Hello,

We sell radio-controlled yachts and spares online, and we need our own sail winch servo for boats up to the one-metre class. It should wind the sheets in and out over six turns, and we expect to sell 20,000 a year. It is a mid-priced product: it has to feel solid, but cost matters.

Our drum is 25 mm in diameter and fits the standard 25-tooth, 5.9 mm servo spline with an M3 screw. Its fixed cover takes four 2 mm tapping screws, equally spaced on a 16.5 mm circle round the shaft. At 6 V we want 83 N of line pull at stall (1.04 N m), and six unloaded turns in 6 s or less. It should also hold 25 N for ten minutes, with the air below deck at up to 40 °C. The sheet leads off along the servo's length. On reversal, no more than 3 mm of line may be lost.

It must go into the usual tray: 1.5 mm ply, opening 41 x 20.7 mm, four holes on 49 x 9.5 mm with rubber grommets. Please stay within 30 mm below the mounting face, 20 mm above it, 23 mm of width (another servo sits alongside) and 65 g.

The receiver supplies 4.8 to 6 V and a 1 to 2 ms pulse that should cover the six turns. Its pins are 0.64 mm square, three at 2.54 mm pitch.

Most of our returns are winches burnt out by a jammed sheet, or killed by damp. The servo lives below deck and sees spray, not immersion. It ships in a thin bag, so parcel drops reach the servo itself. Our returns bench should be able to change a worn gear with a screwdriver.

Regards,
Product manager

# The design

## What the drum asks for

Six turns on 25 mm wind in 6 × π × 25 = 471 mm of line. The pull of 83 N at 12.5 mm radius is the 1.04 N m stall torque. The same 83 N also bends the shaft, because the drum sits beyond the last bearing. Six turns in 6 s means at least 360°/s.

A can motor 17 mm across and 19 mm long fits the tray opening. It runs at 14,200 rpm free and gives 9 mN m stalled, or 8.4 mN m behind its bridge, sense resistor and fuse. A ratio near 200:1 then suits both torque and speed.

## Fitting 204:1 into a narrow body

| Choice | Taken | Alternative, and why it loses |
|---|---|---|
| Reduction | Four spur stages | Three stages: a last stage of 2.9:1 leaves 8.4:1 for each of the others. A 10-tooth pinion then needs an 84-tooth wheel, 25 mm across at module 0.3, against 23 mm allowed |
| Gear axes | Two besides the output's, one in line with the motor | A third axis 9 mm further back: its wheel would run through the end wall |
| Position sensing | Single-turn potentiometer, geared down | Magnetic sensor on the shaft: it loses count if the sheet turns the drum with the power off |
| Sensor gearing | Two stages of 3:1 | One stage: 2,160° on a 330° track needs 6.5:1, so a wheel of 66 teeth, 20 mm across, in a room 17.7 mm wide |

The stages are 10:50, 12:48, 10:35 and 11:32, together 203.6:1. Modules rise from 0.3 to 0.5 as the torque grows. The first three pairs share 9 mm centres and the last has 10.75 mm.

- **Torque:** at an estimated 77% efficiency, 1.04 N m needs 1.04 / (203.6 × 0.77) = 6.6 mN m. The motor has 8.4.
- **Speed:** 14,200 / 203.6 = 70 rpm, or 418°/s. I rate it at 400°/s.

Gears 1 and 3 turn on a centre pin, and gear 2 turns above the motor. Its pin can't stand where the motor pinion is, so a fixed hood covers that pinion and carries the pin. The second wheel is a bell that drops over the hood.

## Carrying an overhung drum

Two sealed 6 x 10 x 3 mm ball bearings sit 9.2 mm apart, centre to centre. The spline tip is 7 mm above the upper one. The last mesh pushes with 1.04 N m / 8 mm / cos 20° = 138 N.

- **Upper bearing:** 146 N from the line plus 37 N from the mesh gives at most 183 N at the rated pull. This is to be checked against the supplier's static rating.
- **Lower bearing:** 63 + 102 = 165 N at most, likewise.

The upper bearing sits in the top case, which also has the tabs, so its load reaches the tray without crossing a seam. The lower bearing's load does cross the upper seam. Tipping puts 83 × 17.3 / 49 = 29 N on each tab, about 6 MPa at the root of its 2.5 mm thickness.

The lower bearing slides over a hollow post on the gear deck and into the output gear. The post sees about 16 MPa in bending where the bearing's seat begins. Its 4.1 mm bore lets the feedback pinion through, which is 3.84 mm across. A bore of 3.35 mm, just clear of the pinion's stem, would bring 14 MPa but trap the pinion under the deck. A cone, five ribs and a deck 2.3 mm thick spread the load.

The centre pin is 2 mm hardened steel, at an estimated 715 MPa. Its upper end pushes with about 118 N. On bare plastic over 1.45 mm that is 41 MPa; a 5 mm brass bush brings it down to 16 MPa.

## Counting six turns

A stem from the output gear runs down through the hollow post to the feedback gears. The 9:1 reduction turns six turns into 240° of a 330° track. Comparators stop the motor 1,400° either side of the middle, about 9° of wiper travel before the track ends. No mechanical stop has to take a blow.

The idler's bore is reamed to 1.03 mm on a 1 mm pin, because play here shows up multiplied at the drum. I estimate 9° of lost motion.

## Jammed sheets, damp and the lead

A stalled motor draws 2.4 A at 6 V, but only an estimated 1.5 A when hot at 4.8 V. Holding 25 N takes about 0.65 A on average. The board therefore reads the motor's current across a 0.05 Ω resistor, averages it over the pulses, and switches the bridge off after a few seconds above 1 A. It tries again after a pause ten times as long, so a lasting jam heats the motor with about 6 × 2.4 / 11 = 1.3 W on average.

A resettable 1 A fuse can't do this: at 4.8 V or in frost it may trip too late, and it isn't sure to hold the 1.25 A that a 25 N pull amounts to. The fuse is a slow 3 A chip fuse in the bridge's supply, there for short circuits only.

A lip runs all round the upper seam but along only part of the lower one, a rubber grommet closes the lead's notch, and the board is to be varnished, which the model doesn't show. The output gear's thread is blind, so no water runs down through the shaft. There are no gaskets.

The lead leaves 2.6 mm above the underside. The grommet's nose adds 2 mm to the 40.5 mm body, so the servo goes into the tray tilted, lead first.

## Materials and processes at 20,000 a year

| Pieces | Material | Process, and what it asks |
|---|---|---|
| Top case, middle case, bottom cover | PA6-GF30 | Injection moulded; 0.5° draft, walls about 1.25 mm |
| Output gear | Stainless steel 17-4PH as sintered, listed as 420 | Metal injection moulded with teeth, spline and hexagon; bearing fits and thread cut |
| First and second wheels | Brass C360 | Turned, broached, hobbed |
| Third wheel | 42CrMo4 | Likewise; I estimate that brass would work near yield |
| Motor pinion | Stainless 303 | Turned, hobbed, pressed on |
| First pinion, pinion bush | Phosphor bronze | Turned, reamed, the pinion also hobbed; both run on the steel pin |
| Second and third pinions | 16MnCr5 | Turned, hobbed, teeth case-hardened |
| Pin bushes | Brass C360 | Turned, knurled, reamed |
| Feedback pinion, potentiometer gear, carrier | Acetal | Injection moulded |
| Feedback idler | PA6 | Injection moulded, bore reamed |
| Grommet | EPDM | Rubber moulded |
| Control board | FR4 | Etched, placed, soldered, varnished |
| Label, insulating pad | PET, foam | Die-cut |

Each compound gear in the power train is a wheel pressed on its pinion's turned-down teeth, which key it. Each half can then have its own material, and each pinion can be hobbed from end to end.

Bought in: motor, potentiometer, bearings, pins, shim, screws, wires, receiver plug and twist tie.

## Building and repairing it

1. The motor goes into the middle case from below, held by two screws.
2. Pins, gears, lower bearing and output gear drop in from above, greased. The output gear has its feedback pinion pressed in beforehand, and the pinion passes down through the post.
3. The upper bearing and a pin bush are pressed into the top case on their own. The case then slides on by hand, and no press force passes through the balls.
4. The carrier, with potentiometer and idler, is screwed under the deck.
5. Board, grommet and bottom cover follow. Four 2 x 30 mm screws clamp all three case parts.

For a worn gear, the bench takes out four screws and lifts the top case. The third and second gears then lift off. The first gear lies under the output gear, which lifts out with its feedback pinion. On the way back, a slight turn of the shaft lets the pinion drop between the idler's teeth. The wiper stays where it was, so only the drum's angle on the spline is set again. The lead is tied in a bundle for shipping.

## Verdict on each target

| Target | Verdict |
|---|---|
| 83 N, 1.04 N m at 6 V | Torque met by calculation only with a cold motor and fresh grease: about 1.3 N m. Worn grease leaves 1.1, too close on an estimated efficiency, and a hot motor about 1.3 × 1.5 / (2.4 × 0.8) = 1.0, a miss. If the pull is needed hot, the motor must be stronger. The upper bearing's static load is still to be checked |
| Six turns in 6 s | Met by calculation: 5.4 s |
| 25 N for ten minutes at 40 °C | To be tested, the motor's heat included. It needs about 0.65 A on average, below the cut-off's 1 A, but the amplifier gives it in pulses of up to 2.4 A, which heat fuse and motor like a steady √(0.65 × 2.4) = 1.25 A. The winding's temperature at 1.25² × 2.4 Ω = 3.75 W has to be worked out; if it is too high, the amplifier must pulse faster to smooth the current. The 3 A fuse, loaded to three quarters and with an estimated fifth off for 100 °C in the case, holds 3 × 0.75 × 0.8 = 1.8 A |
| 3 mm lost line | 2 mm estimated; to be tested |
| Tray opening and holes | Holes met at 49 x 9.5 mm, width at 20.2 of 20.7 mm. The tilted servo needs an estimated 40.85 mm of the 41; to be tried |
| 30 mm below, 20 above, 23 wide | Met: 27, 17.3 and 20.2 mm |
| 65 g | Met at the 55 g design mass; to be weighed |
| Spline, M3, cover, plug | Met as drawn: 25 teeth, 5.9 mm across; M3, 6 mm deep; four 1.6 mm pilot holes on 16.5 mm; three sockets at 2.54 mm for 0.64 mm pins |
| 4.8 to 6 V, six turns for 1 to 2 ms | To be tested; trimmers set the six turns and the centre |
| Survives a jam | Not met yet. The cut-off's 1 A lies below even a hot motor's stall at 4.8 V, an estimated 1.5 A, so a jam at full drive sets it off; the delay has to be found by stalling motors, hot and cold. With the stick only just past the jam, the average can stay under 1 A and heat the motor like a steady √(1 × 2.4) = 1.55 A for as long as it lasts. That is 1.55² × 2.4 Ω = 5.8 W without a pause, so the cut-off needs a second, slower limit, which isn't in the model yet; that has to be tested too |
| Spray and damp | To be tested; no sealing rating |
| Parcel drops | To be tested |
| Gear change with a screwdriver | Met for the first, second, third and output gears; the output gear's spare comes with its feedback pinion pressed in. The feedback idler comes free once the carrier is unscrewed; the potentiometer gear is pressed on its shaft, and changing it by hand is to be tried. Missed for the motor pinion, which is pressed on a motor with soldered wires; the model has no plug there. Question to the buyer: may motor and pinion be one spare, soldered in? |
| Mid-priced | Not costed |

Three more points stay open. There is no brake, so holding a sheet takes current, and the drum can run back when pulses stop or the cut-off acts. A pull above about 25 × 1 / 0.65 = 38 N counts as a jam and lasts only as long as the delay. The buyer has to say whether the sheet may run out then; if not, a brake must be added. A jam at 6 V with fresh grease can reach 1.3 N m, a quarter above the load used for sizing; that takes the centre pin to about 890 MPa and the upper bearing to about 230 N. Both, with the teeth and the post, must be checked at that load; if one fails, the amplifier must limit the stall current.

## A jammed sheet can still burn the motor

The cut-off's limit is set, but its delay isn't found yet, and the slower limit is missing. The servo can't be released until motors have been stalled with it, hot and cold, at full drive and just under 1 A, and until it has held 25 N for ten minutes at 40 °C.

design.py (build123d, millimetres) builds the pieces and their assembly, and ends with product, the parts list, where each made piece names the folder of its shop programs. Its other words: bodies: what moves as one, the first standing still; joins: how the copies of a body hold; joints: a tree, each at 0 in the pose drawn; flexible: thin and springy; couples: gears, screws, belts and cables; cables: drawn only; order: each copy with the way it comes from, and how far; show: about six seconds of the product at work; stands: false if it is held, hung or bolted down; mounted: what a wall, door or bench holds; part_of: the larger machine; in_place: wound, tied or threaded where it sits; yearly: how many are made in a year; spec: the ratings, loads, sizes and flows of such a product; drives: what moves each axis; tools: tool points with their payload. Part 1 of 2:

FILE: design.py
"""Six-turn sail winch servo: three-part case, four metal spur stages, geared potentiometer, analogue amplifier."""

from math import acos, atan2, copysign, cos, degrees, pi, radians, sin, tan

from build123d import *


# ---------------------------------------------------------------- case, outside
LENGTH, WIDTH, HEIGHT = 40.5, 20.2, 38
CORNER_R, EDGE_R, BLEND_R, DRAFT = 1, 0.2, 0.25, 0.5
Z_RECESS, Z_COVER, Z_TAB, Z_RIM, Z_SHOULDER = 1.1, 5, 27, 35.8, 36
Z_ARM, Z_RING, Z_DISC, Z_BOSS, Z_TIP = 39.5, 39.7, 40, 41.5, 44.3
Z_DECK = 24.5  # the upper seam, under the tabs
SKIRT_DRAFT = 3.5  # brings the top case flush with the middle case
RIM = 0.5
FLAT_W, FLAT_END, RAMP = 18, -16.2, 1.8
ROUND_D, RING_D, DISC_D, SHAFT_HOLE_D = 19.8, 13.2, 11.3, 6.2
# Drum cover: four bosses for 2 mm tapping screws
BOSS_CIRCLE, BOSS_D, BOSS_HOLE_D, BOSS_HOLE_DEPTH, ARM_W = 16.5, 3.3, 1.6, 3.7, 3.5
TAB_SPAN, TAB_T, TAB_R, TAB_HOLE_D, TAB_HOLES = 57.4, 2.5, 1.5, 4.4, (9.5, 49)
SCALLOP_R, SCALLOP_DEPTH, SCALLOP_BLEND = 4.7, 1.7, 1
LABEL, LABEL_T, LABEL_R, LABEL_Y, LABEL_RECESS = (16.2, 11.5), 0.2, 0.8, -7, 0.15
SCREW_GRID, SCREW_D, SCREW_L, SCREW_HEAD_D, SCREW_HEAD_H = (15, 35.6), 2, 30, 4, 1.05
RECESS_R = 2.35

# ---------------------------------------------------------------- case, inside
WALL, FLOOR, INSIDE_R = 1.25, 1.3, 0.4
ROOM = (WIDTH - 2 * WALL, LENGTH - 2 * WALL)
ROOM_CHAMFER = 5.4  # leaves a block for each case screw
LIP_T, LIP_H, LIP_PLAY = 0.85, 0.8, 0.1
PILOT_D, CLEAR_D = 1.6, 2.3  # for the case screws
Z_UNDER_DECK, Z_BLIND = Z_DECK - FLOOR, Z_DECK - 0.7  # blind holes end under the deck's skin
Z_CEILING = HEIGHT - 1.2
PARTITION_Y, PARTITION_T = -0.25, 1.2  # between motor and board
BAY_FRONT = PARTITION_Y + PARTITION_T / 2
LEDGE_X, LEDGE_T, LEDGE_YS = 7.75, 1.1, (2, 11.5)
Z_FLOOR, Z_LEAD, NOTCH_W = 1.2, 2.6, 6.2  # the lead leaves low, so that the case tilts into a tray opening of 41

# ---------------------------------------------------------------- gearing: (module, teeth, profile shift)
MOTOR_PINION, WHEEL_1 = (0.3, 10, 0.4), (0.3, 50, -0.4)
PINION_1, WHEEL_2 = (0.3, 12, 0.3), (0.3, 48, -0.3)
PINION_2, WHEEL_3 = (0.4, 10, 0.4), (0.4, 35, -0.4)
PINION_3, OUTPUT_WHEEL = (0.5, 11, 0.35), (0.5, 32, -0.35)
FEEDBACK_PINION, FEEDBACK_WHEEL = (0.3, 10, 0.4), (0.3, 30, -0.4)  # both feedback stages
# The backlash comes off the wheels; with the bores' play it lets the moulded centres close by 0.1.
PRESSURE_ANGLE, BACKLASH, OUTPUT_BACKLASH, MOULDED_BACKLASH = 20, 0.06, 0.08, 0.04
# Standard 25-tooth servo spline, 5.9 over the teeth, tapped M3
SPLINE_TEETH, SPLINE_D, SPLINE_ROOT_D, SPLINE_LAND, SPLINE_CHAMFER = 25, 5.9, 5.2, 0.1, 0.5
THREAD_D, THREAD_PITCH, THREAD_DEPTH, THREAD_SINK_D = 3, 0.5, 6, 3.4
TAP_DRILL_D, TAP_DRILL_DEPTH = 2.5, 7.2  # blind, so that no water runs down the shaft
TURNS = 6


def centres(a, b):
    return a[0] * (a[1] + b[1]) / 2


def tip_d(gear):
    module, teeth, shift = gear
    return module * (teeth + 2 + 2 * shift)


def root_d(gear):
    module, teeth, shift = gear
    return module * (teeth - 2.5 + 2 * shift)


# ---------------------------------------------------------------- axes, all upright
OUTPUT = (0, (LENGTH - WIDTH) / 2)
CENTRE = (0, OUTPUT[1] - centres(PINION_3, OUTPUT_WHEEL))
MOTOR = (0, CENTRE[1] - centres(MOTOR_PINION, WHEEL_1))  # also the outer pin
IDLER_WAY = -53  # from +x
IDLER_REACH = centres(FEEDBACK_PINION, FEEDBACK_WHEEL)
IDLER = (IDLER_REACH * cos(radians(IDLER_WAY)), OUTPUT[1] + IDLER_REACH * sin(radians(IDLER_WAY)))

# ---------------------------------------------------------------- power train
# Teeth, pins, thrust faces and the gap round the shaft are packed with 0.5 g of water-resistant lithium grease with MoS2
END_FLOAT, STACK_PLAY, LEAD_IN, BREAK = 0.1, 0.3, 0.3, 0.1  # with all end floats used up, gears still pass each other by 0.3
# Both hardened pins slide into their seats and are trapped between the cases; the centre one bears 715 MPa at stall
PIN_D, CENTRE_PIN_L, Z_CENTRE_PIN = 2, 14, 23
OUTER_PIN_D, OUTER_PIN_L, Z_OUTER_PIN, PIN_BOSS_D = 1.5, 9, 28, 4
GEAR_PLAY, PIN_PLAY, MOULDED_PLAY = 0.05, 0.02, 0.05  # in a gear's bore, a reamed bush and a moulded seat
GEAR_BORE = PIN_D + GEAR_PLAY
# A brass bush at each end of the centre pin spreads its 118 N to 16 MPa in the plastic; the upper boss also keeps wheel 3 on its stub
PIN_BUSH_D, PIN_BUSH_L, PIN_BUSH_BOSS_D = 5, 1.8, 7.4
# Interferences. Wheels and feedback gears are also keyed; they and the bushes are trapped along their axes
PRESS, BUSH_PRESS, KNURL_PRESS, FLANK_PRESS, PLASTIC_PRESS = 0.03, 0.02, 0.05, 0.01, 0.08
SOCKET_SINK = 120  # the countersink that leads a pinion's stub into its wheel
Z_GEAR_1, FACE_1, PINION_1_L, STUB_1_D = Z_CENTRE_PIN + PIN_BUSH_L + END_FLOAT, 1.2, 3.8, 3.8
Z_GEAR_2, FACE_2, PINION_2_L, STUB_2_D = 26.7, 1.5, 5, 4.4
BELL_D, BELL_BORE, BELL_DEPTH, BELL_H = 10.4, 8, 3.5, 5.6  # gear 2 stands over the hood
SHIM_D, SHIM_T = 3.5, 0.1
Z_GEAR_3, FACE_3, PINION_3_L, STUB_3_D = Z_GEAR_1 + PINION_1_L + SHIM_T + END_FLOAT, 2.2, 6.3, 5.9
Z_GEAR_TOP = Z_GEAR_3 + PINION_3_L
BUSH_D, BUSH_FLANGE_D, BUSH_FLANGE_T = 3, 3.5, 0.5  # in the third pinion, with its flange sunk in the stub
HOOD_D, HOOD_BORE, HOOD_CUT, Z_HOOD, HOOD_ROOF = 7.4, 5, 1.2, 26.9, 1.2  # cut back so that gear 1 drops past it
# MR106-2RS ball bearings, 6 x 10 x 3
BEARING_BORE, BEARING_D, BEARING_W, INNER_RING_D, OUTER_RING_BORE = 6, 10, 3, 7.2, 8.8
Z_LOWER_BEARING, Z_UPPER_BEARING, SHOULDER_D, RING_RELIEF = 26.6, 35.8, 6.6, 0.3
RING_PLAY = 0.01  # the output gear slides into the upper bearing and over the lower one, and both keep their inner clearance
SEAT_RIBS, SEAT_RIB_R, SEAT_CRUSH = 12, 0.3, 0.08  # crush ribs hold the upper bearing whatever the moulding's scatter
POST_BORE, POST_FLAT, Z_POST = 4.1, 2.85, Z_LOWER_BEARING + BEARING_W - END_FLOAT  # the bore lets the feedback pinion through; the flat clears gear 1
# The post's 165 N go through a cone into a thicker deck, and through ribs into the walls
Z_UNDER_POST, CONE_D = 22.2, 12
GUSSET_T, GUSSET_H, GUSSET_REACH, GUSSET_WAYS = 1.2, 1.7, 8.2, (0, 45, 90, 135, 180)
SKIRT_D, SKIRT_H, OUTPUT_FACE = 12, 2.2, 3.5
Z_SHAFT_SHOULDER, Z_JOURNAL_TOP, Z_SPLINE = Z_UPPER_BEARING - 2 * END_FLOAT, 38.8, 39.2
HEX_AF, HEX_DEPTH = 2.4, 3.4  # takes the feedback pinion

# ---------------------------------------------------------------- motor
MOTOR_D, MOTOR_L, Z_MOTOR = 17, 19, 22
MOTOR_BOSS_H, MOTOR_SHAFT_D, MOTOR_SHAFT_L = 1.2, 1.5, 4.5
MOTOR_SCREWS, MOTOR_SCREW_D, MOTOR_SCREW_L, Z_MOTOR_SCREW = 11.4, 1.6, 4, Z_DECK - 0.3
MOTOR_SCREW_PLACES = [(x * MOTOR_SCREWS / 2, MOTOR[1]) for x in (-1, 1)]
MOTOR_TAGS, MOTOR_TAG_H = 12, 1.3
MOTOR_PINION_L = 2.4

# ---------------------------------------------------------------- feedback
Z_CARRIER, CARRIER_T, Z_IDLER, Z_FEEDBACK_TOP = 16.7, 1.2, 18.4, 21.8
FEEDBACK_FACE, IDLER_PINION_L = 1.3, 1.9
IDLER_PIN_D, IDLER_PIN_L, IDLER_BORE, IDLER_HUB_D = 1, 6, 1.03, 3.2  # the reamed bore keeps the drum's lost motion to 9 degrees
STEM_D, STEM_PINION_L = 3.1, 1.6
CARRIER_SCREWS, CARRIER_SCREW_D, CARRIER_SCREW_L = [(0, 17.1), (-4.8, 2.9)], 1.7, 6
CARRIER_BOSS_D, CARRIER_PILOT_D = 3.4, 1.35
POT_BODY, POT_BUSH_D, POT_SHAFT_D, POT_FLAT = (11, 10, 4.5), 5, 3, 0.9
POT_TAG_PITCH, POT_TAG_L, POT_TAG_DROP = 2.5, 1, 2.8
HOOK_W, HOOK_T, HOOK_BARB, HOOK_NOSE, HOOK_WINDOW = 5, 0.9, 0.35, 1.2, 1.2
HOOK_ROOT, HOOK_CATCH, CARRIER_PLAY = POT_BODY[0] / 2 + 0.1, -POT_BODY[2] - 0.15, 0.25
HOOK_GRIP = 0.15  # the hooks stay sprung against the body, so that it can't rock with its shaft
Z_POT_GEAR, POT_GEAR_H = Z_CARRIER + CARRIER_T + 0.3, 1.7
RIB_R, RIB_PITCH, RIB_CRUSH = 0.2, 1.5, 0.1  # two ribs take up the play on the shaft's flat
PAD, PAD_R = (9, 9, 3), 1  # squeezed to 1.9 on the board's parts, it holds the board on its posts

# ---------------------------------------------------------------- board and wiring
Z_BOARD, BOARD_T, BOARD_PLAY = 8.2, 1, 0.2
LEAD_HOLES, LEAD_HOLE_D = [(x, 13.6) for x in (-2.1, 0, 2.1)], 0.9  # ground, supply, signal
MOTOR_HOLES, POT_HOLES = [(-6.2, 2), (6.2, 2)], [(k * POT_TAG_PITCH, 2.7) for k in (-1, 0, 1)]
# The potentiometer's wires pass a notch in the board and lie in a loop under it, so that it is soldered outside the case
WIRE_NOTCH, WIRE_NOTCH_R, WIRE_BEND, WIRE_LOOP_Y, Z_WIRE_LOOP = (6.8, 0.9), 0.5, 1.9, 8, 1.9
WIRE_HOLE_D, MOTOR_WIRE_D, POT_WIRE_D = 0.7, 0.9, 0.6
CORE_D = 1.5
CORE_WEB = 0.5  # between the ribbon's cores
GROMMET_SQUEEZE = (0.3, 0.4)  # 15% of the rubber round the lead
GROMMET_ROOT, GROMMET_NOSE, GROMMET_L = (7.4, 2.6), (6.2, 2.4), 2
GROMMET_FLANGE, GROMMET_LIP = (6.9, 4.8), 1  # behind the wall
# Receiver plug: three sockets at 2.54 for 0.64 square pins
PLUG, PLUG_PITCH, PLUG_GRIP, PLUG_CELL = (14.2, 7.8, 2.6), 2.54, 4.8, 1.8
PLUG_AT, PLUG_HEADING, LEAN = (48.7, 17.8, 4.15), -19, 34
TIE_AT, TIE_HEADING, TIE_LOOP, TIE_T = (39.3, 18.2, 5.2), -27, (5.6, 8.5), 0.15
# The lead's middle core: out of the grommet, and folded four times into a hank
HANK = [(2.2, 27.6, 3), (7, 29.8, 2.9), (12.7, 29.3, 2.2), (19.5, 28, 2.4), (26.9, 23.7, 4.2), (34, 19.1, 5.7), (41, 15.6, 5.6),
        (48.6, 11, 4.6), (55.8, 6.5, 3.5), (60.3, 3.4, 3.1), (62, 0.5, 4.4), (59.6, 1.2, 5.9), (55.3, 5.1, 6.4), (48.3, 10.2, 6.8),
        (40.8, 14.5, 6.9), (35.3, 17.2, 6.9), (28, 20.4, 6.8), (22.1, 23.7, 6.7), (20, 26.7, 6.3), (19.2, 29.7, 5.5), (21.7, 31.2, 4.4),
        (26.9, 27.4, 4), (35.1, 22.3, 4.2), (41.3, 19, 4.3), (48.9, 15.2, 4.7), (56.2, 11.7, 3.7), (60.5, 9.4, 2.9), (62.2, 6.6, 3.2),
        (59.8, 7.1, 4.9), (55.8, 9.8, 5.4), (48.6, 14, 6.1), (41, 17.8, 5.5), (35.5, 20.5, 5.5), (29.6, 22.8, 6), (23.7, 25.3, 6.5),
        (21.4, 27.3, 6.6), (20.9, 30.1, 5.6), (23, 31.7, 4.8), (27, 31.3, 4), (31.5, 28, 3.6), (35.8, 23.6, 3.6), (41.3, 20.6, 3.6)]
RIBBON = Vector(0.2, 0.5, 0.85).normalized()  # from the white core toward the black one

UP = (Align.CENTER, Align.CENTER, Align.MIN)
DOWN = (Align.CENTER, Align.CENTER, Align.MAX)


# ================================================================ features that many pieces share
def grid(pitch):
    return [(i * pitch[0] / 2, j * pitch[1] / 2) for i in (-1, 1) for j in (-1, 1)]


def boss_places():
    return [(BOSS_CIRCLE / 2 * cos(k * pi / 2), OUTPUT[1] + BOSS_CIRCLE / 2 * sin(k * pi / 2)) for k in range(4)]


def rectangle(width, length, radius=0, at=(0, 0)):
    with BuildSketch() as s, Locations(at):
        RectangleRounded(width, length, radius) if radius else Rectangle(width, length)
    return s.sketch


def octagon(inset=0, corner=ROOM_CHAMFER):
    """The room inside the case, drawn in by inset."""
    with BuildSketch() as s:
        Rectangle(ROOM[0] - 2 * inset, ROOM[1] - 2 * inset)
        chamfer(s.vertices(), corner - 2 * inset * tan(pi / 8) / 2 ** 0.5)
    return s.sketch


def drafted(sketch, z0, z1, edge=0, angle=DRAFT):
    """A moulded prism that narrows from z0 toward z1, with its far edge rounded."""
    with BuildPart() as p:
        extrude(sketch, amount=abs(z1 - z0), dir=(0, 0, 1))
        draft(p.faces().sort_by(Axis.Z)[1:-1], Plane.XY, angle)
        if edge:
            fillet(p.faces().sort_by(Axis.Z)[-1].edges(), edge)
    return Pos(0, 0, z0) * (p.part if z1 > z0 else p.part.mirror(Plane.XY))


def peg(at, d, z0, z1, edge=0, angle=DRAFT, mouth=0):
    """A round boss or core pin, d across at z0; mouth flares that end, as a hole's lead-in."""
    r, way = d / 2, 1 if z1 > z0 else -1
    with BuildPart() as p:
        with BuildSketch(Plane.XZ) as s:
            foot = [(r + mouth, z0), (r, z0 + way * mouth)] if mouth else [(r, z0)]
            tip = (r - abs(z1 - z0) * tan(radians(angle)), z1)
            Polygon(*[(0, z0), *foot, tip, (0, z1)][::way], align=None)
            if edge:
                fillet(s.vertices().sort_by_distance((*tip, 0))[0], edge)
        revolve(axis=Axis.Z)
    return Pos(*at) * p.part


def turned(profile):
    """The solid of a closed (diameter, z) profile."""
    with BuildPart() as p:
        with BuildSketch(Plane.XZ):
            Polygon(*[(d / 2, z) for d, z in profile], align=None)
        revolve(axis=Axis.Z)
    return p.part


def polar(r, angle):
    return r * cos(angle), r * sin(angle)


def half_tooth(gear, r, backlash=0):
    """Half the angle that an involute tooth takes up at radius r."""
    module, teeth, shift = gear
    a = radians(PRESSURE_ANGLE)
    b = acos(min(1, module * teeth / 2 * cos(a) / r))
    return (pi / 2 + 2 * shift * tan(a) - backlash / module) / teeth + tan(a) - a - tan(b) + b


def toothed(gear, backlash=0):
    """Outline of a spur gear with round roots, one tooth on +x."""
    module, teeth, _ = gear
    root, tip = root_d(gear) / 2, tip_d(gear) / 2
    start = max(root + module / 4, module * teeth / 2 * cos(radians(PRESSURE_ANGLE)))
    radii = [start + (tip - start) * (k / 4) ** 1.5 for k in range(5)]
    halves = [half_tooth(gear, r, backlash) for r in radii]
    with BuildLine() as tooth:
        for side in (-1, 1):
            Spline(*[polar(r, side * h) for r, h in zip(radii, halves)])
        ThreePointArc(polar(tip, -halves[-1]), (tip, 0), polar(tip, halves[-1]))
        ThreePointArc(polar(start, halves[0]), polar(root, pi / teeth), polar(start, 2 * pi / teeth - halves[0]))
    outline = Face(Wire([edge.rotate(Axis.Z, 360 * k / teeth) for k in range(teeth) for edge in tooth.edges()]))
    return outline if outline.normal_at().Z > 0 else -outline


def stub_socket(pinion, stub_d):
    """Corners of the broached hole that grips a pinion's turned-down teeth on their tips and flanks."""
    inner, outer = root_d(pinion) / 2 + 0.4 * pinion[0], (stub_d - PRESS) / 2
    flank = [(r, half_tooth(pinion, r, FLANK_PRESS)) for r in (inner, (inner + outer) / 2, outer)]
    tooth = [(r, -h) for r, h in flank] + [(outer, 0)] + flank[::-1] + [(root_d(pinion) / 2 + 0.1 * pinion[0], pi / pinion[1])]
    return [polar(r, 2 * pi * k / pinion[1] + h) for k in range(pinion[1]) for r, h in tooth]


# ================================================================ case
def make_top_case():
    seat_top, z_face = Z_UPPER_BEARING + BEARING_W, Z_GEAR_TOP + END_FLOAT
    seat_mouth = z_face + STACK_PLAY
    with BuildPart() as p:
        # shell, tabs and shoulder
        add(drafted(rectangle(WIDTH, LENGTH, CORNER_R), Z_TAB, Z_RIM, EDGE_R))
        add(drafted(rectangle(WIDTH, LENGTH, CORNER_R), Z_TAB, Z_DECK, angle=SKIRT_DRAFT))
        with BuildSketch() as tabs:
            RectangleRounded(WIDTH, TAB_SPAN, TAB_R)
            with GridLocations(0, TAB_SPAN + 2 * (SCALLOP_R - SCALLOP_DEPTH), 1, 2):
                Circle(SCALLOP_R, mode=Mode.SUBTRACT)
            fillet([v for v in tabs.vertices() if 1 < abs(v.X) < SCALLOP_R], SCALLOP_BLEND)
        add(drafted(tabs.sketch, Z_TAB, Z_TAB + TAB_T, EDGE_R))
        with BuildSketch(Plane.YZ, mode=Mode.PRIVATE) as blends:
            wall = LENGTH / 2 - TAB_T * tan(radians(DRAFT))
            with Locations((wall, Z_TAB + TAB_T)):
                Rectangle(2 * BLEND_R, 2 * BLEND_R)
            with Locations((wall + BLEND_R, Z_TAB + TAB_T + BLEND_R)):
                Circle(BLEND_R + 0.01, mode=Mode.SUBTRACT)
            mirror(about=Plane.YZ)
        extrude(blends.sketch, amount=WIDTH / 2 - CORNER_R, both=True)
        for at in grid(TAB_HOLES):
            add(peg(at, TAB_HOLE_D + 0.05, Z_TAB + TAB_T, Z_TAB, mouth=0.15), mode=Mode.SUBTRACT)
        add(drafted(rectangle(WIDTH - 2 * RIM - 0.1, LENGTH - 2 * RIM - 0.1, RIM), Z_RIM, Z_SHOULDER))
        # label flat with its ramp, swelling round the output
        with BuildSketch() as flat:
            add(rectangle(FLAT_W, OUTPUT[1] - FLAT_END, at=(0, (OUTPUT[1] + FLAT_END) / 2)))
            with Locations(OUTPUT):
                Circle(ROUND_D / 2)
            fillet(flat.vertices().filter_by_position(Axis.Y, 0, OUTPUT[1] - 1), CORNER_R)
        add(drafted(flat.sketch, Z_RIM - 0.4, HEIGHT, EDGE_R))
        with BuildSketch(Plane.YZ):
            Polygon((FLAT_END, HEIGHT - RAMP), (FLAT_END + RAMP, HEIGHT), (FLAT_END, HEIGHT), align=None)
        extrude(amount=WIDTH / 2, both=True, mode=Mode.SUBTRACT)
        add(drafted(rectangle(LABEL[0] + 0.3, LABEL[1] + 0.3, LABEL_R + 0.15, (0, LABEL_Y)), HEIGHT, HEIGHT - LABEL_RECESS), mode=Mode.SUBTRACT)
        # bearing ring, cross arms and cover bosses
        for turn in (0, 90):
            with BuildSketch() as arm, Locations(OUTPUT):
                SlotCenterToCenter(BOSS_CIRCLE, ARM_W, rotation=turn)
            add(drafted(arm.sketch, Z_RIM - 0.4, Z_ARM, EDGE_R))
        add(peg(OUTPUT, RING_D, HEIGHT, Z_RING, 0.3, mouth=0.15))
        add(peg(OUTPUT, DISC_D, Z_RING, Z_DISC, 0.1))
        for at in boss_places():
            add(peg(at, BOSS_D, Z_ARM - EDGE_R, Z_BOSS, 0.1))
            add(peg(at, BOSS_HOLE_D, Z_BOSS, Z_BOSS - BOSS_HOLE_DEPTH, mouth=0.1), mode=Mode.SUBTRACT)
        # gear room
        add(drafted(octagon(), Z_DECK, Z_SHOULDER - FLOOR, INSIDE_R / 2), mode=Mode.SUBTRACT)
        with BuildSketch() as dome:
            front = FLAT_END + RAMP + 0.8
            add(rectangle(FLAT_W - 2 * WALL, OUTPUT[1] - front, at=(0, (OUTPUT[1] + front) / 2)))
            with Locations(OUTPUT):
                Circle(ROUND_D / 2 - FLOOR - 0.1)
        add(drafted(dome.sketch, Z_SHOULDER - FLOOR - INSIDE_R, Z_CEILING, INSIDE_R), mode=Mode.SUBTRACT)
        # seat of the upper bearing
        add(peg(OUTPUT, BEARING_D + 2 * WALL, Z_CEILING, seat_mouth))
        add(peg(OUTPUT, BEARING_D + MOULDED_PLAY, seat_mouth, seat_top, angle=0), mode=Mode.SUBTRACT)
        with Locations((*OUTPUT, seat_mouth)), PolarLocations((BEARING_D - SEAT_CRUSH) / 2 + SEAT_RIB_R, SEAT_RIBS):
            Cylinder(SEAT_RIB_R, seat_top - seat_mouth, align=UP)
        with Locations((*OUTPUT, seat_mouth)):
            Cone(BEARING_D / 2 + LEAD_IN, BEARING_D / 2 - LEAD_IN, 2 * LEAD_IN, align=UP, mode=Mode.SUBTRACT)
        add(peg(OUTPUT, OUTER_RING_BORE, seat_top, seat_top + EDGE_R), mode=Mode.SUBTRACT)
        add(peg(OUTPUT, SHAFT_HOLE_D, seat_top, Z_DISC), mode=Mode.SUBTRACT)
        # pin seats and screw pilots
        add(peg(CENTRE, PIN_BUSH_BOSS_D, Z_CEILING, z_face + END_FLOAT / 2))
        add(drafted(rectangle(PIN_BUSH_D, WALL + 1, at=(0, CENTRE[1] + PIN_BUSH_BOSS_D / 2 + 0.4)), Z_CEILING, seat_mouth))
        add(peg(CENTRE, PIN_BUSH_D, z_face + END_FLOAT / 2, z_face + PIN_BUSH_L, angle=0, mouth=EDGE_R), mode=Mode.SUBTRACT)
        add(peg(CENTRE, PIN_D + LEAD_IN, z_face, Z_CENTRE_PIN + CENTRE_PIN_L + STACK_PLAY), mode=Mode.SUBTRACT)
        add(peg(MOTOR, PIN_BOSS_D, Z_CEILING, z_face))
        add(peg(MOTOR, OUTER_PIN_D + MOULDED_PLAY, z_face, Z_OUTER_PIN + OUTER_PIN_L + 2 * END_FLOAT, angle=0, mouth=EDGE_R), mode=Mode.SUBTRACT)
        for at in grid(SCREW_GRID):
            add(peg(at, PILOT_D + 0.05, Z_DECK, Z_SHOULDER - FLOOR, mouth=EDGE_R), mode=Mode.SUBTRACT)
    return p.part


def grommet_notch():
    """Through the bottom cover's end wall, with room behind it for the grommet's flange."""
    with BuildPart() as p:
        add(drafted(rectangle(NOTCH_W, WALL + 0.4, at=(0, LENGTH / 2 - WALL / 2)), Z_COVER, Z_FLOOR))
        add(drafted(rectangle(GROMMET_FLANGE[0] + 0.2, 2 * GROMMET_LIP, at=(0, ROOM[1] / 2 - GROMMET_LIP)), Z_COVER, Z_FLOOR))
    return p.part


def gusset():
    """From the bearing post, along +x, down into the lip."""
    foot = BEARING_BORE / 2
    with BuildPart() as p:
        add(drafted(rectangle(GUSSET_REACH - foot, GUSSET_T, at=((GUSSET_REACH + foot) / 2, 0)), 0, GUSSET_H))
        with BuildSketch(Plane.XZ):
            Polygon((SKIRT_D / 2 - 1, GUSSET_H), (GUSSET_REACH, LIP_H / 2), (GUSSET_REACH, GUSSET_H), align=None)
        extrude(amount=GUSSET_T, both=True, mode=Mode.SUBTRACT)
    return p.part


def post():
    """Carries the lower bearing, at the output's axis; gear 1 runs in a bite out of its cone."""
    journal = BEARING_BORE - MOULDED_PLAY
    with BuildPart() as p:
        add(turned([(0, Z_DECK), (CONE_D, Z_DECK), (SHOULDER_D + 0.4, Z_LOWER_BEARING - RING_RELIEF), (SHOULDER_D + 0.4, Z_LOWER_BEARING),
                    (journal, Z_LOWER_BEARING), (journal, Z_POST - LEAD_IN), (journal - LEAD_IN, Z_POST), (0, Z_POST)]).moved(Pos(*OUTPUT)))
        for turn in GUSSET_WAYS:
            add(Location((*OUTPUT, Z_DECK), (0, 0, turn)) * gusset())
        add(peg(CENTRE, 2 * (OUTPUT[1] - CENTRE[1] - POST_FLAT) + 0.1, Z_POST, Z_DECK), mode=Mode.SUBTRACT)
    return p.part


def make_middle_case():
    z_pin_boss = Z_GEAR_2 + BELL_DEPTH - END_FLOAT
    z_idler_boss = Z_FEEDBACK_TOP + STACK_PLAY - END_FLOAT
    with BuildPart() as p:
        add(drafted(rectangle(WIDTH, LENGTH, CORNER_R), Z_COVER, Z_DECK))
        # everything inside
        add(drafted(octagon(), Z_COVER, Z_UNDER_DECK, INSIDE_R), mode=Mode.SUBTRACT)
        add(drafted(rectangle(ROOM[0] + 0.6, PARTITION_T, at=(0, PARTITION_Y)), Z_UNDER_DECK, Z_COVER))
        for x in (-1, 1):
            for y in LEDGE_YS:
                add(drafted(rectangle(1.5, LEDGE_T, at=(x * (LEDGE_X + 0.75), y)), Z_UNDER_DECK, Z_BOARD + BOARD_T + BOARD_PLAY))
        add(drafted(band(octagon(-0.2), PARTITION_Y, LENGTH), Z_UNDER_DECK, Z_UNDER_POST))
        # lip that locates the top case
        add(drafted(octagon(LIP_PLAY), Z_DECK, Z_DECK + LIP_H, EDGE_R))
        add(drafted(octagon(LIP_PLAY + LIP_T), Z_DECK + LIP_H, Z_DECK), mode=Mode.SUBTRACT)
        # motor seat
        with BuildSketch() as seat, Locations(MOTOR):
            Circle(HOOD_D / 2)
            SlotCenterToCenter(MOTOR_SCREWS, 3.8)
        add(drafted(seat.sketch, Z_UNDER_DECK, Z_MOTOR))
        for at in MOTOR_SCREW_PLACES:
            add(peg(at, MOTOR_SCREW_D + 0.25, Z_MOTOR, Z_DECK), mode=Mode.SUBTRACT)
            add(peg(at, 2 * MOTOR_SCREW_D + 0.3, Z_DECK, Z_MOTOR_SCREW), mode=Mode.SUBTRACT)
        # hood over the motor pinion, open toward gear 1; it carries the outer pin
        for d, z0, z1 in ((HOOD_D, Z_DECK, Z_HOOD + HOOD_ROOF), (PIN_BOSS_D, Z_HOOD + HOOD_ROOF, z_pin_boss)):
            with BuildSketch() as hood, Locations(MOTOR):
                Circle(d / 2)
                with Locations((0, HOOD_CUT + d / 2)):
                    Rectangle(d, d, mode=Mode.SUBTRACT)
            add(drafted(hood.sketch, z0, z1))
        add(peg(MOTOR, HOOD_BORE + 0.05, Z_MOTOR, Z_HOOD, mouth=LEAD_IN), mode=Mode.SUBTRACT)
        add(peg(MOTOR, OUTER_PIN_D + MOULDED_PLAY, z_pin_boss, Z_OUTER_PIN, angle=0, mouth=0.15), mode=Mode.SUBTRACT)
        # seat of the centre pin's bush
        add(peg(CENTRE, PIN_BUSH_BOSS_D, Z_UNDER_DECK, Z_UNDER_POST))
        add(peg(CENTRE, PIN_BUSH_D, Z_DECK, Z_CENTRE_PIN, angle=0, mouth=EDGE_R), mode=Mode.SUBTRACT)
        # post of the lower bearing; the feedback pinion's stem runs in it
        add(post())
        add(peg(OUTPUT, POST_BORE, Z_POST, Z_UNDER_POST, mouth=LEAD_IN), mode=Mode.SUBTRACT)
        # idler pin's seat and the carrier's bosses
        add(peg(IDLER, IDLER_HUB_D, Z_UNDER_DECK, z_idler_boss))
        add(peg(IDLER, IDLER_PIN_D + 0.02, z_idler_boss, Z_BLIND, angle=0, mouth=EDGE_R), mode=Mode.SUBTRACT)
        for at in CARRIER_SCREWS:
            add(peg(at, CARRIER_BOSS_D, Z_UNDER_DECK, Z_CARRIER + CARRIER_T))
        add(drafted(rectangle(2.4, 1.4, at=(0, ROOM[1] / 2 - 0.6)), Z_UNDER_DECK, Z_CARRIER + CARRIER_T))
        for at in CARRIER_SCREWS:
            add(peg(at, CARRIER_PILOT_D, Z_CARRIER + CARRIER_T, Z_BLIND, mouth=0.15), mode=Mode.SUBTRACT)
        for at in grid(SCREW_GRID):
            middle = (Z_COVER + Z_DECK) / 2
            add(peg(at, CLEAR_D + 0.05, Z_COVER, middle), mode=Mode.SUBTRACT)
            add(peg(at, CLEAR_D + 0.05, Z_DECK, middle), mode=Mode.SUBTRACT)
    return p.part


def band(sketch, y0, y1):
    """The part of a sketch between two y."""
    with BuildSketch() as s:
        add(sketch)
        add(rectangle(2 * WIDTH, y1 - y0, at=(0, (y0 + y1) / 2)), mode=Mode.INTERSECT)
    return s.sketch


def make_bottom_cover():
    z_step = Z_RECESS + Z_FLOOR
    lip_front, lip_back = BAY_FRONT, ROOM[1] / 2 - 1.6
    with BuildPart() as p:
        add(drafted(rectangle(WIDTH, LENGTH, CORNER_R), Z_COVER, Z_RECESS, 0.9))
        # sole, recessed at the corners for the screw heads
        with BuildPart(mode=Mode.PRIVATE) as sole:
            add(drafted(rectangle(WIDTH, LENGTH), Z_COVER, 0, EDGE_R))
            for x, y in grid(SCREW_GRID):
                corner = (x + copysign(RECESS_R, x), y + copysign(RECESS_R, y))
                add(drafted(rectangle(4 * RECESS_R, 4 * RECESS_R, RECESS_R, corner), 0, Z_COVER), mode=Mode.SUBTRACT)
        add(sole.part)
        # everything inside
        add(drafted(band(octagon(), -LENGTH, lip_front), Z_COVER, z_step), mode=Mode.SUBTRACT)
        add(drafted(band(octagon(), lip_back, LENGTH), Z_COVER, z_step), mode=Mode.SUBTRACT)
        add(drafted(octagon(LIP_PLAY + LIP_T), Z_COVER, z_step), mode=Mode.SUBTRACT)
        add(drafted(octagon(LIP_PLAY + LIP_T + 0.1, ROOM_CHAMFER + 0.8), z_step, Z_FLOOR, INSIDE_R), mode=Mode.SUBTRACT)
        # lips that locate it in the board's bay, and posts under the board
        with BuildSketch() as lips:
            add(band(octagon(LIP_PLAY), lip_front, lip_back))
            add(octagon(LIP_PLAY + LIP_T), mode=Mode.SUBTRACT)
        for lip in lips.faces():
            add(drafted(lip, Z_COVER, Z_COVER + LIP_H))
        for x in (-1, 1):
            for y in LEDGE_YS:
                add(drafted(rectangle(1.3, LEDGE_T + 0.2, at=(x * (LEDGE_X + 0.25), y)), Z_FLOOR, Z_BOARD))
        add(grommet_notch(), mode=Mode.SUBTRACT)
        for at in grid(SCREW_GRID):
            add(peg(at, CLEAR_D, Z_COVER, Z_RECESS), mode=Mode.SUBTRACT)
    return p.part


def make_label():
    with BuildPart() as p:
        extrude(rectangle(*LABEL, LABEL_R), amount=LABEL_T)
    return p.part


# ================================================================ power gears; profiles are (diameter, z)
def stepped_blank(d, length, bore, stub_d=None, stub_l=0, mouth=LEAD_IN):
    """A pinion before hobbing, or a bush. Its stub, at the upper end, is pressed in as far as the shoulder; the bore's lead-in is at that end too."""
    nose = [(d, length - stub_l), (stub_d, length - stub_l), (stub_d, length - LEAD_IN), (stub_d - LEAD_IN, length)] if stub_d else [(d, length - BREAK), (d - 2 * BREAK, length)]
    return [(bore, 0), (d - 2 * BREAK, 0), (d, BREAK), *nose, (bore + 2 * mouth, length), (bore, length - mouth)]


def pilot_d(pinion):
    """The drilled hole that the broach opens out for this pinion."""
    return round(root_d(pinion), 1)


def socket_mouth(pinion, stub_d, z):
    """The countersink in a wheel's upper face."""
    mouth, pilot = stub_d + BREAK, pilot_d(pinion)
    return [(mouth, z), (pilot, z - (mouth - pilot) / 2 / tan(radians(SOCKET_SINK / 2)))]


def rim(gear, face, bore):
    d = tip_d(gear)
    return [(bore, 0), (d - 2 * BREAK, 0), (d, BREAK), (d, face - BREAK), (d - 2 * BREAK, face)]


def pinion_3_blank(bore):
    """Counterbored for the flange of its bush."""
    sink, floor = BUSH_FLANGE_D + BREAK, PINION_3_L - BUSH_FLANGE_T
    return [*stepped_blank(tip_d(PINION_3), PINION_3_L, bore, STUB_3_D, FACE_3)[:-2], (sink, PINION_3_L), (sink, floor), (bore, floor)]


MOTOR_PINION_BLANK = stepped_blank(tip_d(MOTOR_PINION), MOTOR_PINION_L, MOTOR_SHAFT_D - BUSH_PRESS)
PINION_1_BLANK = stepped_blank(tip_d(PINION_1), PINION_1_L, GEAR_BORE, STUB_1_D, FACE_1)
PINION_2_BLANK = stepped_blank(tip_d(PINION_2), PINION_2_L, OUTER_PIN_D + GEAR_PLAY, STUB_2_D, BELL_H - BELL_DEPTH)
BUSH_BLANK = stepped_blank(BUSH_FLANGE_D, PINION_3_L, GEAR_BORE, BUSH_D + BUSH_PRESS, PINION_3_L - BUSH_FLANGE_T, mouth=0.15)
PIN_BUSH_BLANK = stepped_blank(PIN_BUSH_D + KNURL_PRESS, PIN_BUSH_L, PIN_D + PIN_PLAY)
WHEEL_1_BLANK = rim(WHEEL_1, FACE_1, pilot_d(PINION_1)) + socket_mouth(PINION_1, STUB_1_D, FACE_1)
WHEEL_3_BLANK = rim(WHEEL_3, FACE_3, pilot_d(PINION_3)) + socket_mouth(PINION_3, STUB_3_D, FACE_3)
WHEEL_2_BLANK = [*rim(WHEEL_2, FACE_2, BELL_BORE), (BELL_D, FACE_2), (BELL_D, BELL_H - LEAD_IN), (BELL_D - 2 * LEAD_IN, BELL_H),
                 *socket_mouth(PINION_2, STUB_2_D, BELL_H), (pilot_d(PINION_2), BELL_DEPTH), (BELL_BORE, BELL_DEPTH)]


def output_blank():
    """Outside from the skirt up, then the thread and the bearing's seat from the top down; z = 0 at the lower bearing's underside."""
    d, wheel_top = tip_d(OUTPUT_WHEEL), SKIRT_H + OUTPUT_FACE
    shaft, bore = BEARING_BORE - RING_PLAY, BEARING_D + RING_PLAY
    journal, journal_top, tip = (z - Z_LOWER_BEARING for z in (Z_SHAFT_SHOULDER, Z_JOURNAL_TOP, Z_TIP))
    outside = [(SKIRT_D - 2 * BREAK, 0), (SKIRT_D, BREAK), (SKIRT_D, SKIRT_H), (d, SKIRT_H), (d, wheel_top), (SHOULDER_D, wheel_top), (SHOULDER_D, journal),
               (shaft, journal), (shaft, journal_top), (SPLINE_D, journal_top + LEAD_IN), (SPLINE_D, tip - SPLINE_CHAMFER), (SPLINE_D - 2 * SPLINE_CHAMFER, tip)]
    thread = [(THREAD_SINK_D, tip), (THREAD_D, tip - (THREAD_SINK_D - THREAD_D) / 2), (THREAD_D, tip - THREAD_DEPTH), (TAP_DRILL_D, tip - THREAD_DEPTH),
              (TAP_DRILL_D, tip - TAP_DRILL_DEPTH), (0, tip - TAP_DRILL_DEPTH - TAP_DRILL_D / 2 * tan(radians(20)))]
    seat = [(0, BEARING_W + RING_RELIEF), (OUTER_RING_BORE, BEARING_W + RING_RELIEF), (OUTER_RING_BORE, BEARING_W),
            (bore, BEARING_W), (bore, LEAD_IN), (BEARING_D + LEAD_IN, 0)]
    return outside, thread, seat


def serration(d):
    """Corners of the spline's section, d over the teeth."""
    pitch, land = 2 * pi / SPLINE_TEETH, SPLINE_LAND / d
    tooth = [(d, -land), (d, land), (SPLINE_ROOT_D, pitch / 2 - land), (SPLINE_ROOT_D, pitch / 2 + land)]
    return [polar(across / 2, k * pitch + a) for k in range(SPLINE_TEETH) for across, a in tooth]


def hobbed(blank, gear, backlash=0, socket=None):
    """A turned blank with its teeth, and with a broached socket if it is a wheel."""
    with BuildPart() as p:
        add(turned(blank))
        face = max(z for d, z in blank if d > root_d(gear))
        with BuildSketch():
            Circle(tip_d(gear))
            add(toothed(gear, backlash), mode=Mode.SUBTRACT)
        extrude(amount=face, mode=Mode.SUBTRACT)
        if socket:
            with BuildSketch():
                Polygon(*socket, align=None)
            extrude(amount=max(z for d, z in blank), mode=Mode.SUBTRACT)
    return p.part


def make_motor_pinion():
    return hobbed(MOTOR_PINION_BLANK, MOTOR_PINION)


def make_pinion_1():
    return hobbed(PINION_1_BLANK, PINION_1)


def make_pinion_2():
    return hobbed(PINION_2_BLANK, PINION_2)


def make_pinion_3():
    return hobbed(pinion_3_blank(BUSH_D), PINION_3)


def make_bush():
    return turned(BUSH_BLANK)


def make_pin_bush():
    """Knurled outside."""
    return turned(PIN_BUSH_BLANK)


def make_wheel_1():
    return hobbed(WHEEL_1_BLANK, WHEEL_1, BACKLASH, stub_socket(PINION_1, STUB_1_D))


def make_wheel_2():
    return hobbed(WHEEL_2_BLANK, WHEEL_2, BACKLASH, stub_socket(PINION_2, STUB_2_D))


def make_wheel_3():
    return hobbed(WHEEL_3_BLANK, WHEEL_3, BACKLASH, stub_socket(PINION_3, STUB_3_D))


def make_output_gear():
    outside, thread, seat = output_blank()
    with BuildPart() as p:
        add(turned(outside + thread + seat))
        with BuildSketch(Plane.XY.offset(SKIRT_H)):
            Circle(tip_d(OUTPUT_WHEEL))
            add(toothed(OUTPUT_WHEEL, OUTPUT_BACKLASH), mode=Mode.SUBTRACT)
        extrude(amount=OUTPUT_FACE, mode=Mode.SUBTRACT)
        with BuildSketch(Plane.XY.offset(Z_SPLINE - Z_LOWER_BEARING)):
            Circle(SPLINE_D)
            Polygon(*serration(SPLINE_D + 0.02), align=None, mode=Mode.SUBTRACT)
        extrude(amount=Z_TIP - Z_SPLINE, mode=Mode.SUBTRACT)
        with BuildSketch(Plane.XY.offset(BEARING_W + RING_RELIEF)):
            RegularPolygon(HEX_AF / 2, 6, major_radius=False)
        extrude(amount=HEX_DEPTH, mode=Mode.SUBTRACT)
    return p.part


# ================================================================ feedback
def make_feedback_pinion():
    socket = Z_LOWER_BEARING + BEARING_W + RING_RELIEF - (Z_FEEDBACK_TOP - STEM_PINION_L)
    with BuildPart() as p:
        extrude(toothed(FEEDBACK_PINION), amount=STEM_PINION_L)
        add(peg((0, 0), STEM_D, STEM_PINION_L, socket))
        with BuildSketch(Plane.XY.offset(socket)):
            RegularPolygon((HEX_AF + PLASTIC_PRESS) / 2, 6, major_radius=False)
        extrude(amount=HEX_DEPTH - 0.6)
        chamfer(p.faces().sort_by(Axis.Z)[-1].edges(), LEAD_IN)
    return p.part


def make_feedback_idler():
    with BuildPart() as p:
        extrude(toothed(FEEDBACK_PINION), amount=IDLER_PINION_L)
        extrude(Plane.XY.offset(IDLER_PINION_L) * toothed(FEEDBACK_WHEEL, MOULDED_BACKLASH), amount=FEEDBACK_FACE)
        add(peg((0, 0), IDLER_HUB_D, IDLER_PINION_L + FEEDBACK_FACE, Z_FEEDBACK_TOP - Z_IDLER))
        Cylinder(IDLER_BORE / 2, Z_FEEDBACK_TOP - Z_IDLER, align=UP, mode=Mode.SUBTRACT)
    return p.part


def flatted(d, flat):
    with BuildSketch() as s:
        Circle(d / 2)
        with Locations((flat + d / 2, 0)):
            Rectangle(d, d, mode=Mode.SUBTRACT)
    return s.sketch


def make_pot_gear():
    hub = POT_GEAR_H - FEEDBACK_FACE
    with BuildPart() as p:
        extrude(Plane.XY.offset(hub) * toothed(FEEDBACK_WHEEL, MOULDED_BACKLASH), amount=FEEDBACK_FACE)
        Cylinder(POT_BUSH_D / 2, POT_GEAR_H, align=UP)
        extrude(flatted(POT_SHAFT_D - PRESS, POT_FLAT - PRESS / 2), amount=POT_GEAR_H, mode=Mode.SUBTRACT)
        with Locations((POT_FLAT - RIB_CRUSH + RIB_R, 0)), GridLocations(0, RIB_PITCH, 1, 2):
            Cylinder(RIB_R, POT_GEAR_H, align=UP)
    return p.part


def bay_outline(play):
    """What fits into the bay behind the partition."""
    return band(octagon(play), BAY_FRONT + play, LENGTH)


def make_carrier():
    """z = 0 on the face that the potentiometer bears on."""
    grip = POT_BODY[0] / 2 - HOOK_GRIP
    barb, nose = grip - HOOK_BARB, HOOK_CATCH - HOOK_NOSE
    hook = [(HOOK_ROOT + HOOK_T, 0), (HOOK_ROOT, 0), (grip, HOOK_CATCH), (barb, HOOK_CATCH), (barb, HOOK_CATCH - 0.2),
            (HOOK_ROOT + 0.1, nose), (HOOK_ROOT + HOOK_T - 0.06, nose)]
    with BuildPart() as p:
        with BuildSketch():
            add(bay_outline(CARRIER_PLAY))
            with Locations(*[(x * ROOM[0] / 2, y) for x in (-1, 1) for y in LEDGE_YS]):
                Rectangle(ROOM[0] - 2 * LEDGE_X + 0.2, LEDGE_T + 0.1, mode=Mode.SUBTRACT)
            with Locations(*CARRIER_SCREWS):
                Circle(CARRIER_SCREW_D / 2 + 0.1, mode=Mode.SUBTRACT)
            with Locations(OUTPUT):
                Circle(POT_BUSH_D / 2 + 0.03, mode=Mode.SUBTRACT)
                with GridLocations(2 * HOOK_ROOT - HOOK_WINDOW, 0, 2, 1):
                    Rectangle(HOOK_WINDOW, HOOK_W, mode=Mode.SUBTRACT)
        extrude(amount=CARRIER_T)
        add(peg(IDLER, IDLER_HUB_D, CARRIER_T, Z_IDLER - END_FLOAT - Z_CARRIER))
        add(peg(IDLER, IDLER_PIN_D - PRESS, Z_IDLER - END_FLOAT - Z_CARRIER, 0, angle=0, mouth=0.15), mode=Mode.SUBTRACT)
        # two snap hooks, each under a window
        with BuildPart(mode=Mode.PRIVATE) as hooks:
            with BuildSketch(Plane.XZ.offset(-OUTPUT[1])):
                Polygon(*hook, align=None)
                mirror(about=Plane.YZ)
            extrude(amount=HOOK_W / 2, both=True)
            add(drafted(rectangle(WIDTH, HOOK_W, at=OUTPUT), 0, nose), mode=Mode.INTERSECT)
        add(hooks.part)
    return p.part

def make_pad():
    with BuildPart() as p:
        extrude(rectangle(*PAD[:2], PAD_R), amount=PAD[2])
    return p.part


# ================================================================ board and lead
def board_outline():
    with BuildSketch() as s:
        add(bay_outline(BOARD_PLAY))
        add(rectangle(WIRE_NOTCH[0], 2 * WIRE_NOTCH[1], WIRE_NOTCH_R, (0, BAY_FRONT + BOARD_PLAY)), mode=Mode.SUBTRACT)
    return s.sketch


def make_board():
    with BuildPart() as p:
        with BuildSketch():
            add(board_outline())
            with Locations(*LEAD_HOLES):
                Circle(LEAD_HOLE_D / 2, mode=Mode.SUBTRACT)
            with Locations(*MOTOR_HOLES, *POT_HOLES):
                Circle(WIRE_HOLE_D / 2, mode=Mode.SUBTRACT)
        extrude(amount=BOARD_T)
    return p.part


def ribbon():
    """Section of the lead: three cores and the webs between them."""
    with BuildSketch() as s:
        with GridLocations(CORE_D, 0, 3, 1):
            Circle(CORE_D / 2 - 0.01)
        Rectangle(2 * CORE_D, CORE_WEB)
    return s.sketch


def make_grommet():
    """The lead runs along z, and y points to the floor; z = 0 on the case's outer face."""
    floor, neck = Z_LEAD - Z_FLOOR, Z_COVER - Z_FLOOR
    with BuildPart() as p:
        with BuildSketch():
            RectangleRounded(*GROMMET_ROOT, 0.8)
        with BuildSketch(Plane.XY.offset(GROMMET_L)):
            RectangleRounded(*GROMMET_NOSE, 1)
        loft()
        extrude(rectangle(NOTCH_W + GROMMET_SQUEEZE[0], neck + GROMMET_SQUEEZE[1], at=(0, floor - neck / 2)), amount=-WALL - 0.05)
        extrude(Plane.XY.offset(-WALL - 0.05) * rectangle(*GROMMET_FLANGE, 0.5, (0, floor - GROMMET_FLANGE[1] / 2)), amount=-GROMMET_LIP)
        extrude(ribbon(), amount=GROMMET_L + WALL, both=True, mode=Mode.SUBTRACT)
    return p.part


# ================================================================ bought parts
def make_motor():
    """Can, end cap and tags; z = 0 on the mounting face."""
    with BuildPart() as p:
        Cylinder(MOTOR_D / 2, MOTOR_L, align=DOWN)
        fillet(p.edges().filter_by(GeomType.CIRCLE), 0.5)
        Cylinder(HOOD_BORE / 2, MOTOR_BOSS_H, align=UP)
        chamfer(p.faces().sort_by(Axis.Z)[-1].edges(), LEAD_IN)
        with Locations((0, 0, -MOTOR_L)):
            Cylinder(HOOD_BORE / 2, 1, align=DOWN)
            with GridLocations(MOTOR_TAGS, 0, 2, 1):
                Box(1.5, 0.3, MOTOR_TAG_H, align=DOWN)
        with GridLocations(MOTOR_SCREWS, 0, 2, 1):
            Cylinder(MOTOR_SCREW_D / 2, 2.5, align=DOWN, mode=Mode.SUBTRACT)
        with Locations((0, 0, MOTOR_BOSS_H)):
            Cylinder(MOTOR_SHAFT_D / 2 + 0.02, MOTOR_L + MOTOR_BOSS_H + END_FLOAT, align=DOWN, mode=Mode.SUBTRACT)
    return p.part


def make_motor_shaft():
    with BuildPart() as p, Locations((0, 0, -MOTOR_L)):
        Cylinder(MOTOR_SHAFT_D / 2, MOTOR_L + MOTOR_SHAFT_L, align=UP)
        chamfer(p.faces().sort_by(Axis.Z)[-1].edges(), 0.15)
    return p.part


def make_potentiometer():
    """Body, bush and three tags; z = 0 on the mounting face."""
    with BuildPart() as p:
        extrude(rectangle(*POT_BODY[:2], 0.8), amount=-POT_BODY[2])
        Cylinder(POT_BUSH_D / 2, CARRIER_T, align=UP)
        chamfer(p.faces().sort_by(Axis.Z)[-1].edges(), LEAD_IN)
        with Locations((0, -(POT_BODY[1] + POT_TAG_L) / 2, -POT_TAG_DROP)), GridLocations(POT_TAG_PITCH, 0, 3, 1):
            Box(1, POT_TAG_L, 0.3)
        with Locations((0, 0, CARRIER_T)):
            Cylinder(POT_SHAFT_D / 2 + 0.02, CARRIER_T + 3.05, align=DOWN, mode=Mode.SUBTRACT)
    return p.part


def make_pot_shaft():
    shoulder = Z_POT_GEAR - Z_CARRIER
    with BuildPart() as p:
        with Locations((0, 0, shoulder)):
            Cylinder(POT_SHAFT_D / 2, shoulder + 3, align=DOWN)
        extrude(Plane.XY.offset(shoulder) * flatted(POT_SHAFT_D, POT_FLAT), amount=POT_GEAR_H - END_FLOAT)
        chamfer(p.faces().sort_by(Axis.Z)[-1].edges(), EDGE_R)
    return p.part


def ring(bore, outside, width, edge=0):
    with BuildPart() as p:
        Cylinder(outside / 2, width, align=UP)
        Hole(bore / 2)
        if edge:
            chamfer(p.edges().filter_by(GeomType.CIRCLE), edge)
    return p.part


def make_inner_ring():
    return ring(BEARING_BORE, INNER_RING_D, BEARING_W, BREAK)


def make_outer_ring():
    with BuildPart() as p:
        add(ring(OUTER_RING_BORE, BEARING_D, BEARING_W, BREAK))
        add(Pos(0, 0, LEAD_IN) * ring(INNER_RING_D + 0.06, OUTER_RING_BORE, BEARING_W - 2 * LEAD_IN))
    return p.part


def make_shim():
    return ring(PIN_D + 0.1, SHIM_D, SHIM_T)


def dowel(d, length):
    return turned([(0, 0), (0.8 * d, 0), (d, 0.1 * d), (d, length - 0.1 * d), (0.8 * d, length), (0, length)])


def pan_screw(d, length, head_d, head_h, point):
    """Cross-recessed; z = 0 under the head."""
    with BuildPart() as p:
        Cylinder(head_d / 2, head_h, align=UP)
        fillet(p.faces().sort_by(Axis.Z)[-1].edges(), 0.45 * head_h)
        add(turned([(0, -length), (d - point, -length), (d, point - length), (d, 0), (0, 0)]))
        for plane in (Plane.XZ, Plane.YZ):
            with BuildSketch(plane):
                Polygon((-0.55 * d, head_h), (-0.15 * d, 0.1), (0.15 * d, 0.1), (0.55 * d, head_h), align=None)
            extrude(amount=0.12 * d, both=True, mode=Mode.SUBTRACT)
    return p.part


def make_case_screw():
    return pan_screw(SCREW_D, SCREW_L, SCREW_HEAD_D, SCREW_HEAD_H, 0.6)


def make_motor_screw():
    return pan_screw(MOTOR_SCREW_D, MOTOR_SCREW_L, 3.2, 1.3, 0.3)


def make_carrier_screw():
    return pan_screw(CARRIER_SCREW_D, CARRIER_SCREW_L, 3.2, 1.4, 1.3)


def make_plug():
    """The wires enter at x = 0."""
    length, width, thick = PLUG
    with BuildPart() as p:
        with BuildSketch(Plane.YZ) as s:
            Rectangle(width, thick)
            chamfer(s.vertices().group_by(Axis.Y)[0], LEAD_IN)
        extrude(amount=length)
        Box(PLUG_GRIP, width + 0.3, thick + 0.1, align=(Align.MIN, Align.CENTER, Align.CENTER))
        cells = GridLocations(PLUG_PITCH, 0, 3, 1).local_locations
        with BuildSketch(Plane.YZ), Locations(*cells):
            Rectangle(PLUG_CELL, PLUG_CELL)
        extrude(amount=length - 0.8, mode=Mode.SUBTRACT)
        for cell in cells:
            with BuildSketch(Plane.YZ.offset(length)), Locations(cell):
                Rectangle(1.4, 1.4)
            extrude(amount=-0.8, taper=20, mode=Mode.SUBTRACT)
        # windows for the contacts' latches, on the far face
        with BuildSketch(Plane.XY.offset(-thick / 2)), Locations((length - 5, 0)), GridLocations(0, PLUG_PITCH, 1, 3):
            Rectangle(3, 1.4)
        extrude(amount=thick / 2, mode=Mode.SUBTRACT)
    return p.part


def make_contact():
    """Crimp barrel and box socket."""
    with BuildPart() as p:
        with BuildSketch(Plane.YZ.offset(2)):
            Circle(PLUG_CELL / 2)
            Circle(CORE_D / 2, mode=Mode.SUBTRACT)
        extrude(amount=4)
        with BuildSketch(Plane.YZ.offset(6)):
            Rectangle(PLUG_CELL, PLUG_CELL)
        extrude(amount=PLUG[0] - 6.8)
        with BuildSketch(Plane.YZ.offset(7)):
            Rectangle(0.7, 0.7)
        extrude(amount=PLUG[0], mode=Mode.SUBTRACT)
    return p.part


def make_twist_tie():
    """Three laps of foil, each with its wire, and the twisted end; the hank runs along x."""
    with BuildPart() as p:
        for k, (x, slant) in enumerate([(-1.6, 3), (0, -3), (1.6, 5)]):
            for width, grow in ((2.2, TIE_T + 0.05 * k), (0.45, 3 * TIE_T)):
                with BuildPart(mode=Mode.PRIVATE) as lap:
                    with BuildSketch(Plane.YZ):
                        RectangleRounded(TIE_LOOP[0] + 2 * grow, TIE_LOOP[1] + 2 * grow, 1.6 + grow)
                    extrude(amount=5, both=True)
                    with Locations((x, 0, 0)):
                        Box(width, 12, 12, rotation=(0, 0, slant), mode=Mode.INTERSECT)
                add(lap.part)
        with BuildSketch(Plane((1.9, -TIE_LOOP[0] / 2 + 0.1, -1), z_dir=(0.92, -0.38, 0))):
            Ellipse(0.7, 0.45)
        extrude(amount=3.1)
        with BuildSketch(Plane.YZ):
            RectangleRounded(*TIE_LOOP, 1.6)
        extrude(amount=6, both=True, mode=Mode.SUBTRACT)
    return p.part


# ================================================================ places
def meshed(turn, gear, at, mate, mate_at):
    """The angle at which mate meshes with gear."""
    way = degrees(atan2(mate_at[1] - at[1], mate_at[0] - at[0]))
    return (way + 180 + 180 / mate[1] - (turn - way) * gear[1] / mate[1]) % 360


TURN_3 = meshed(0, OUTPUT_WHEEL, OUTPUT, PINION_3, CENTRE)
TURN_2 = meshed(TURN_3, WHEEL_3, CENTRE, PINION_2, MOTOR)
TURN_1 = meshed(TURN_2, WHEEL_2, MOTOR, PINION_1, CENTRE)
TURN_MOTOR = meshed(TURN_1, WHEEL_1, CENTRE, MOTOR_PINION, MOTOR)
TURN_IDLER = meshed(0, FEEDBACK_PINION, OUTPUT, FEEDBACK_WHEEL, IDLER)
TURN_POT = meshed(TURN_IDLER, FEEDBACK_PINION, IDLER, FEEDBACK_WHEEL, OUTPUT)
FLIP = Rot(180, 0, 0)
PLUG_PLACE = Pos(*PLUG_AT) * Rot(0, 0, PLUG_HEADING) * Rot(90 - LEAN, 0, 0)
TIE_PLACE = Pos(*TIE_AT) * Rot(0, 0, TIE_HEADING) * Rot(90 - LEAN, 0, 0)


def on(axis, z, turn=0):
    return Location((*axis, z), (0, 0, turn))


def cable(d, colour, points, first, last):
    """A wire through points, with its direction at both ends."""
    points = [Vector(point) for point in points]
    ways = [first, *((b - a).normalized() + (c - b).normalized() for a, b, c in zip(points, points[1:], points[2:])), last]
    return {"d": d, "finish": f"{colour} plastic", "through": [["case", tuple(p), tuple(Vector(w).normalized())] for p, w in zip(points, ways)]}
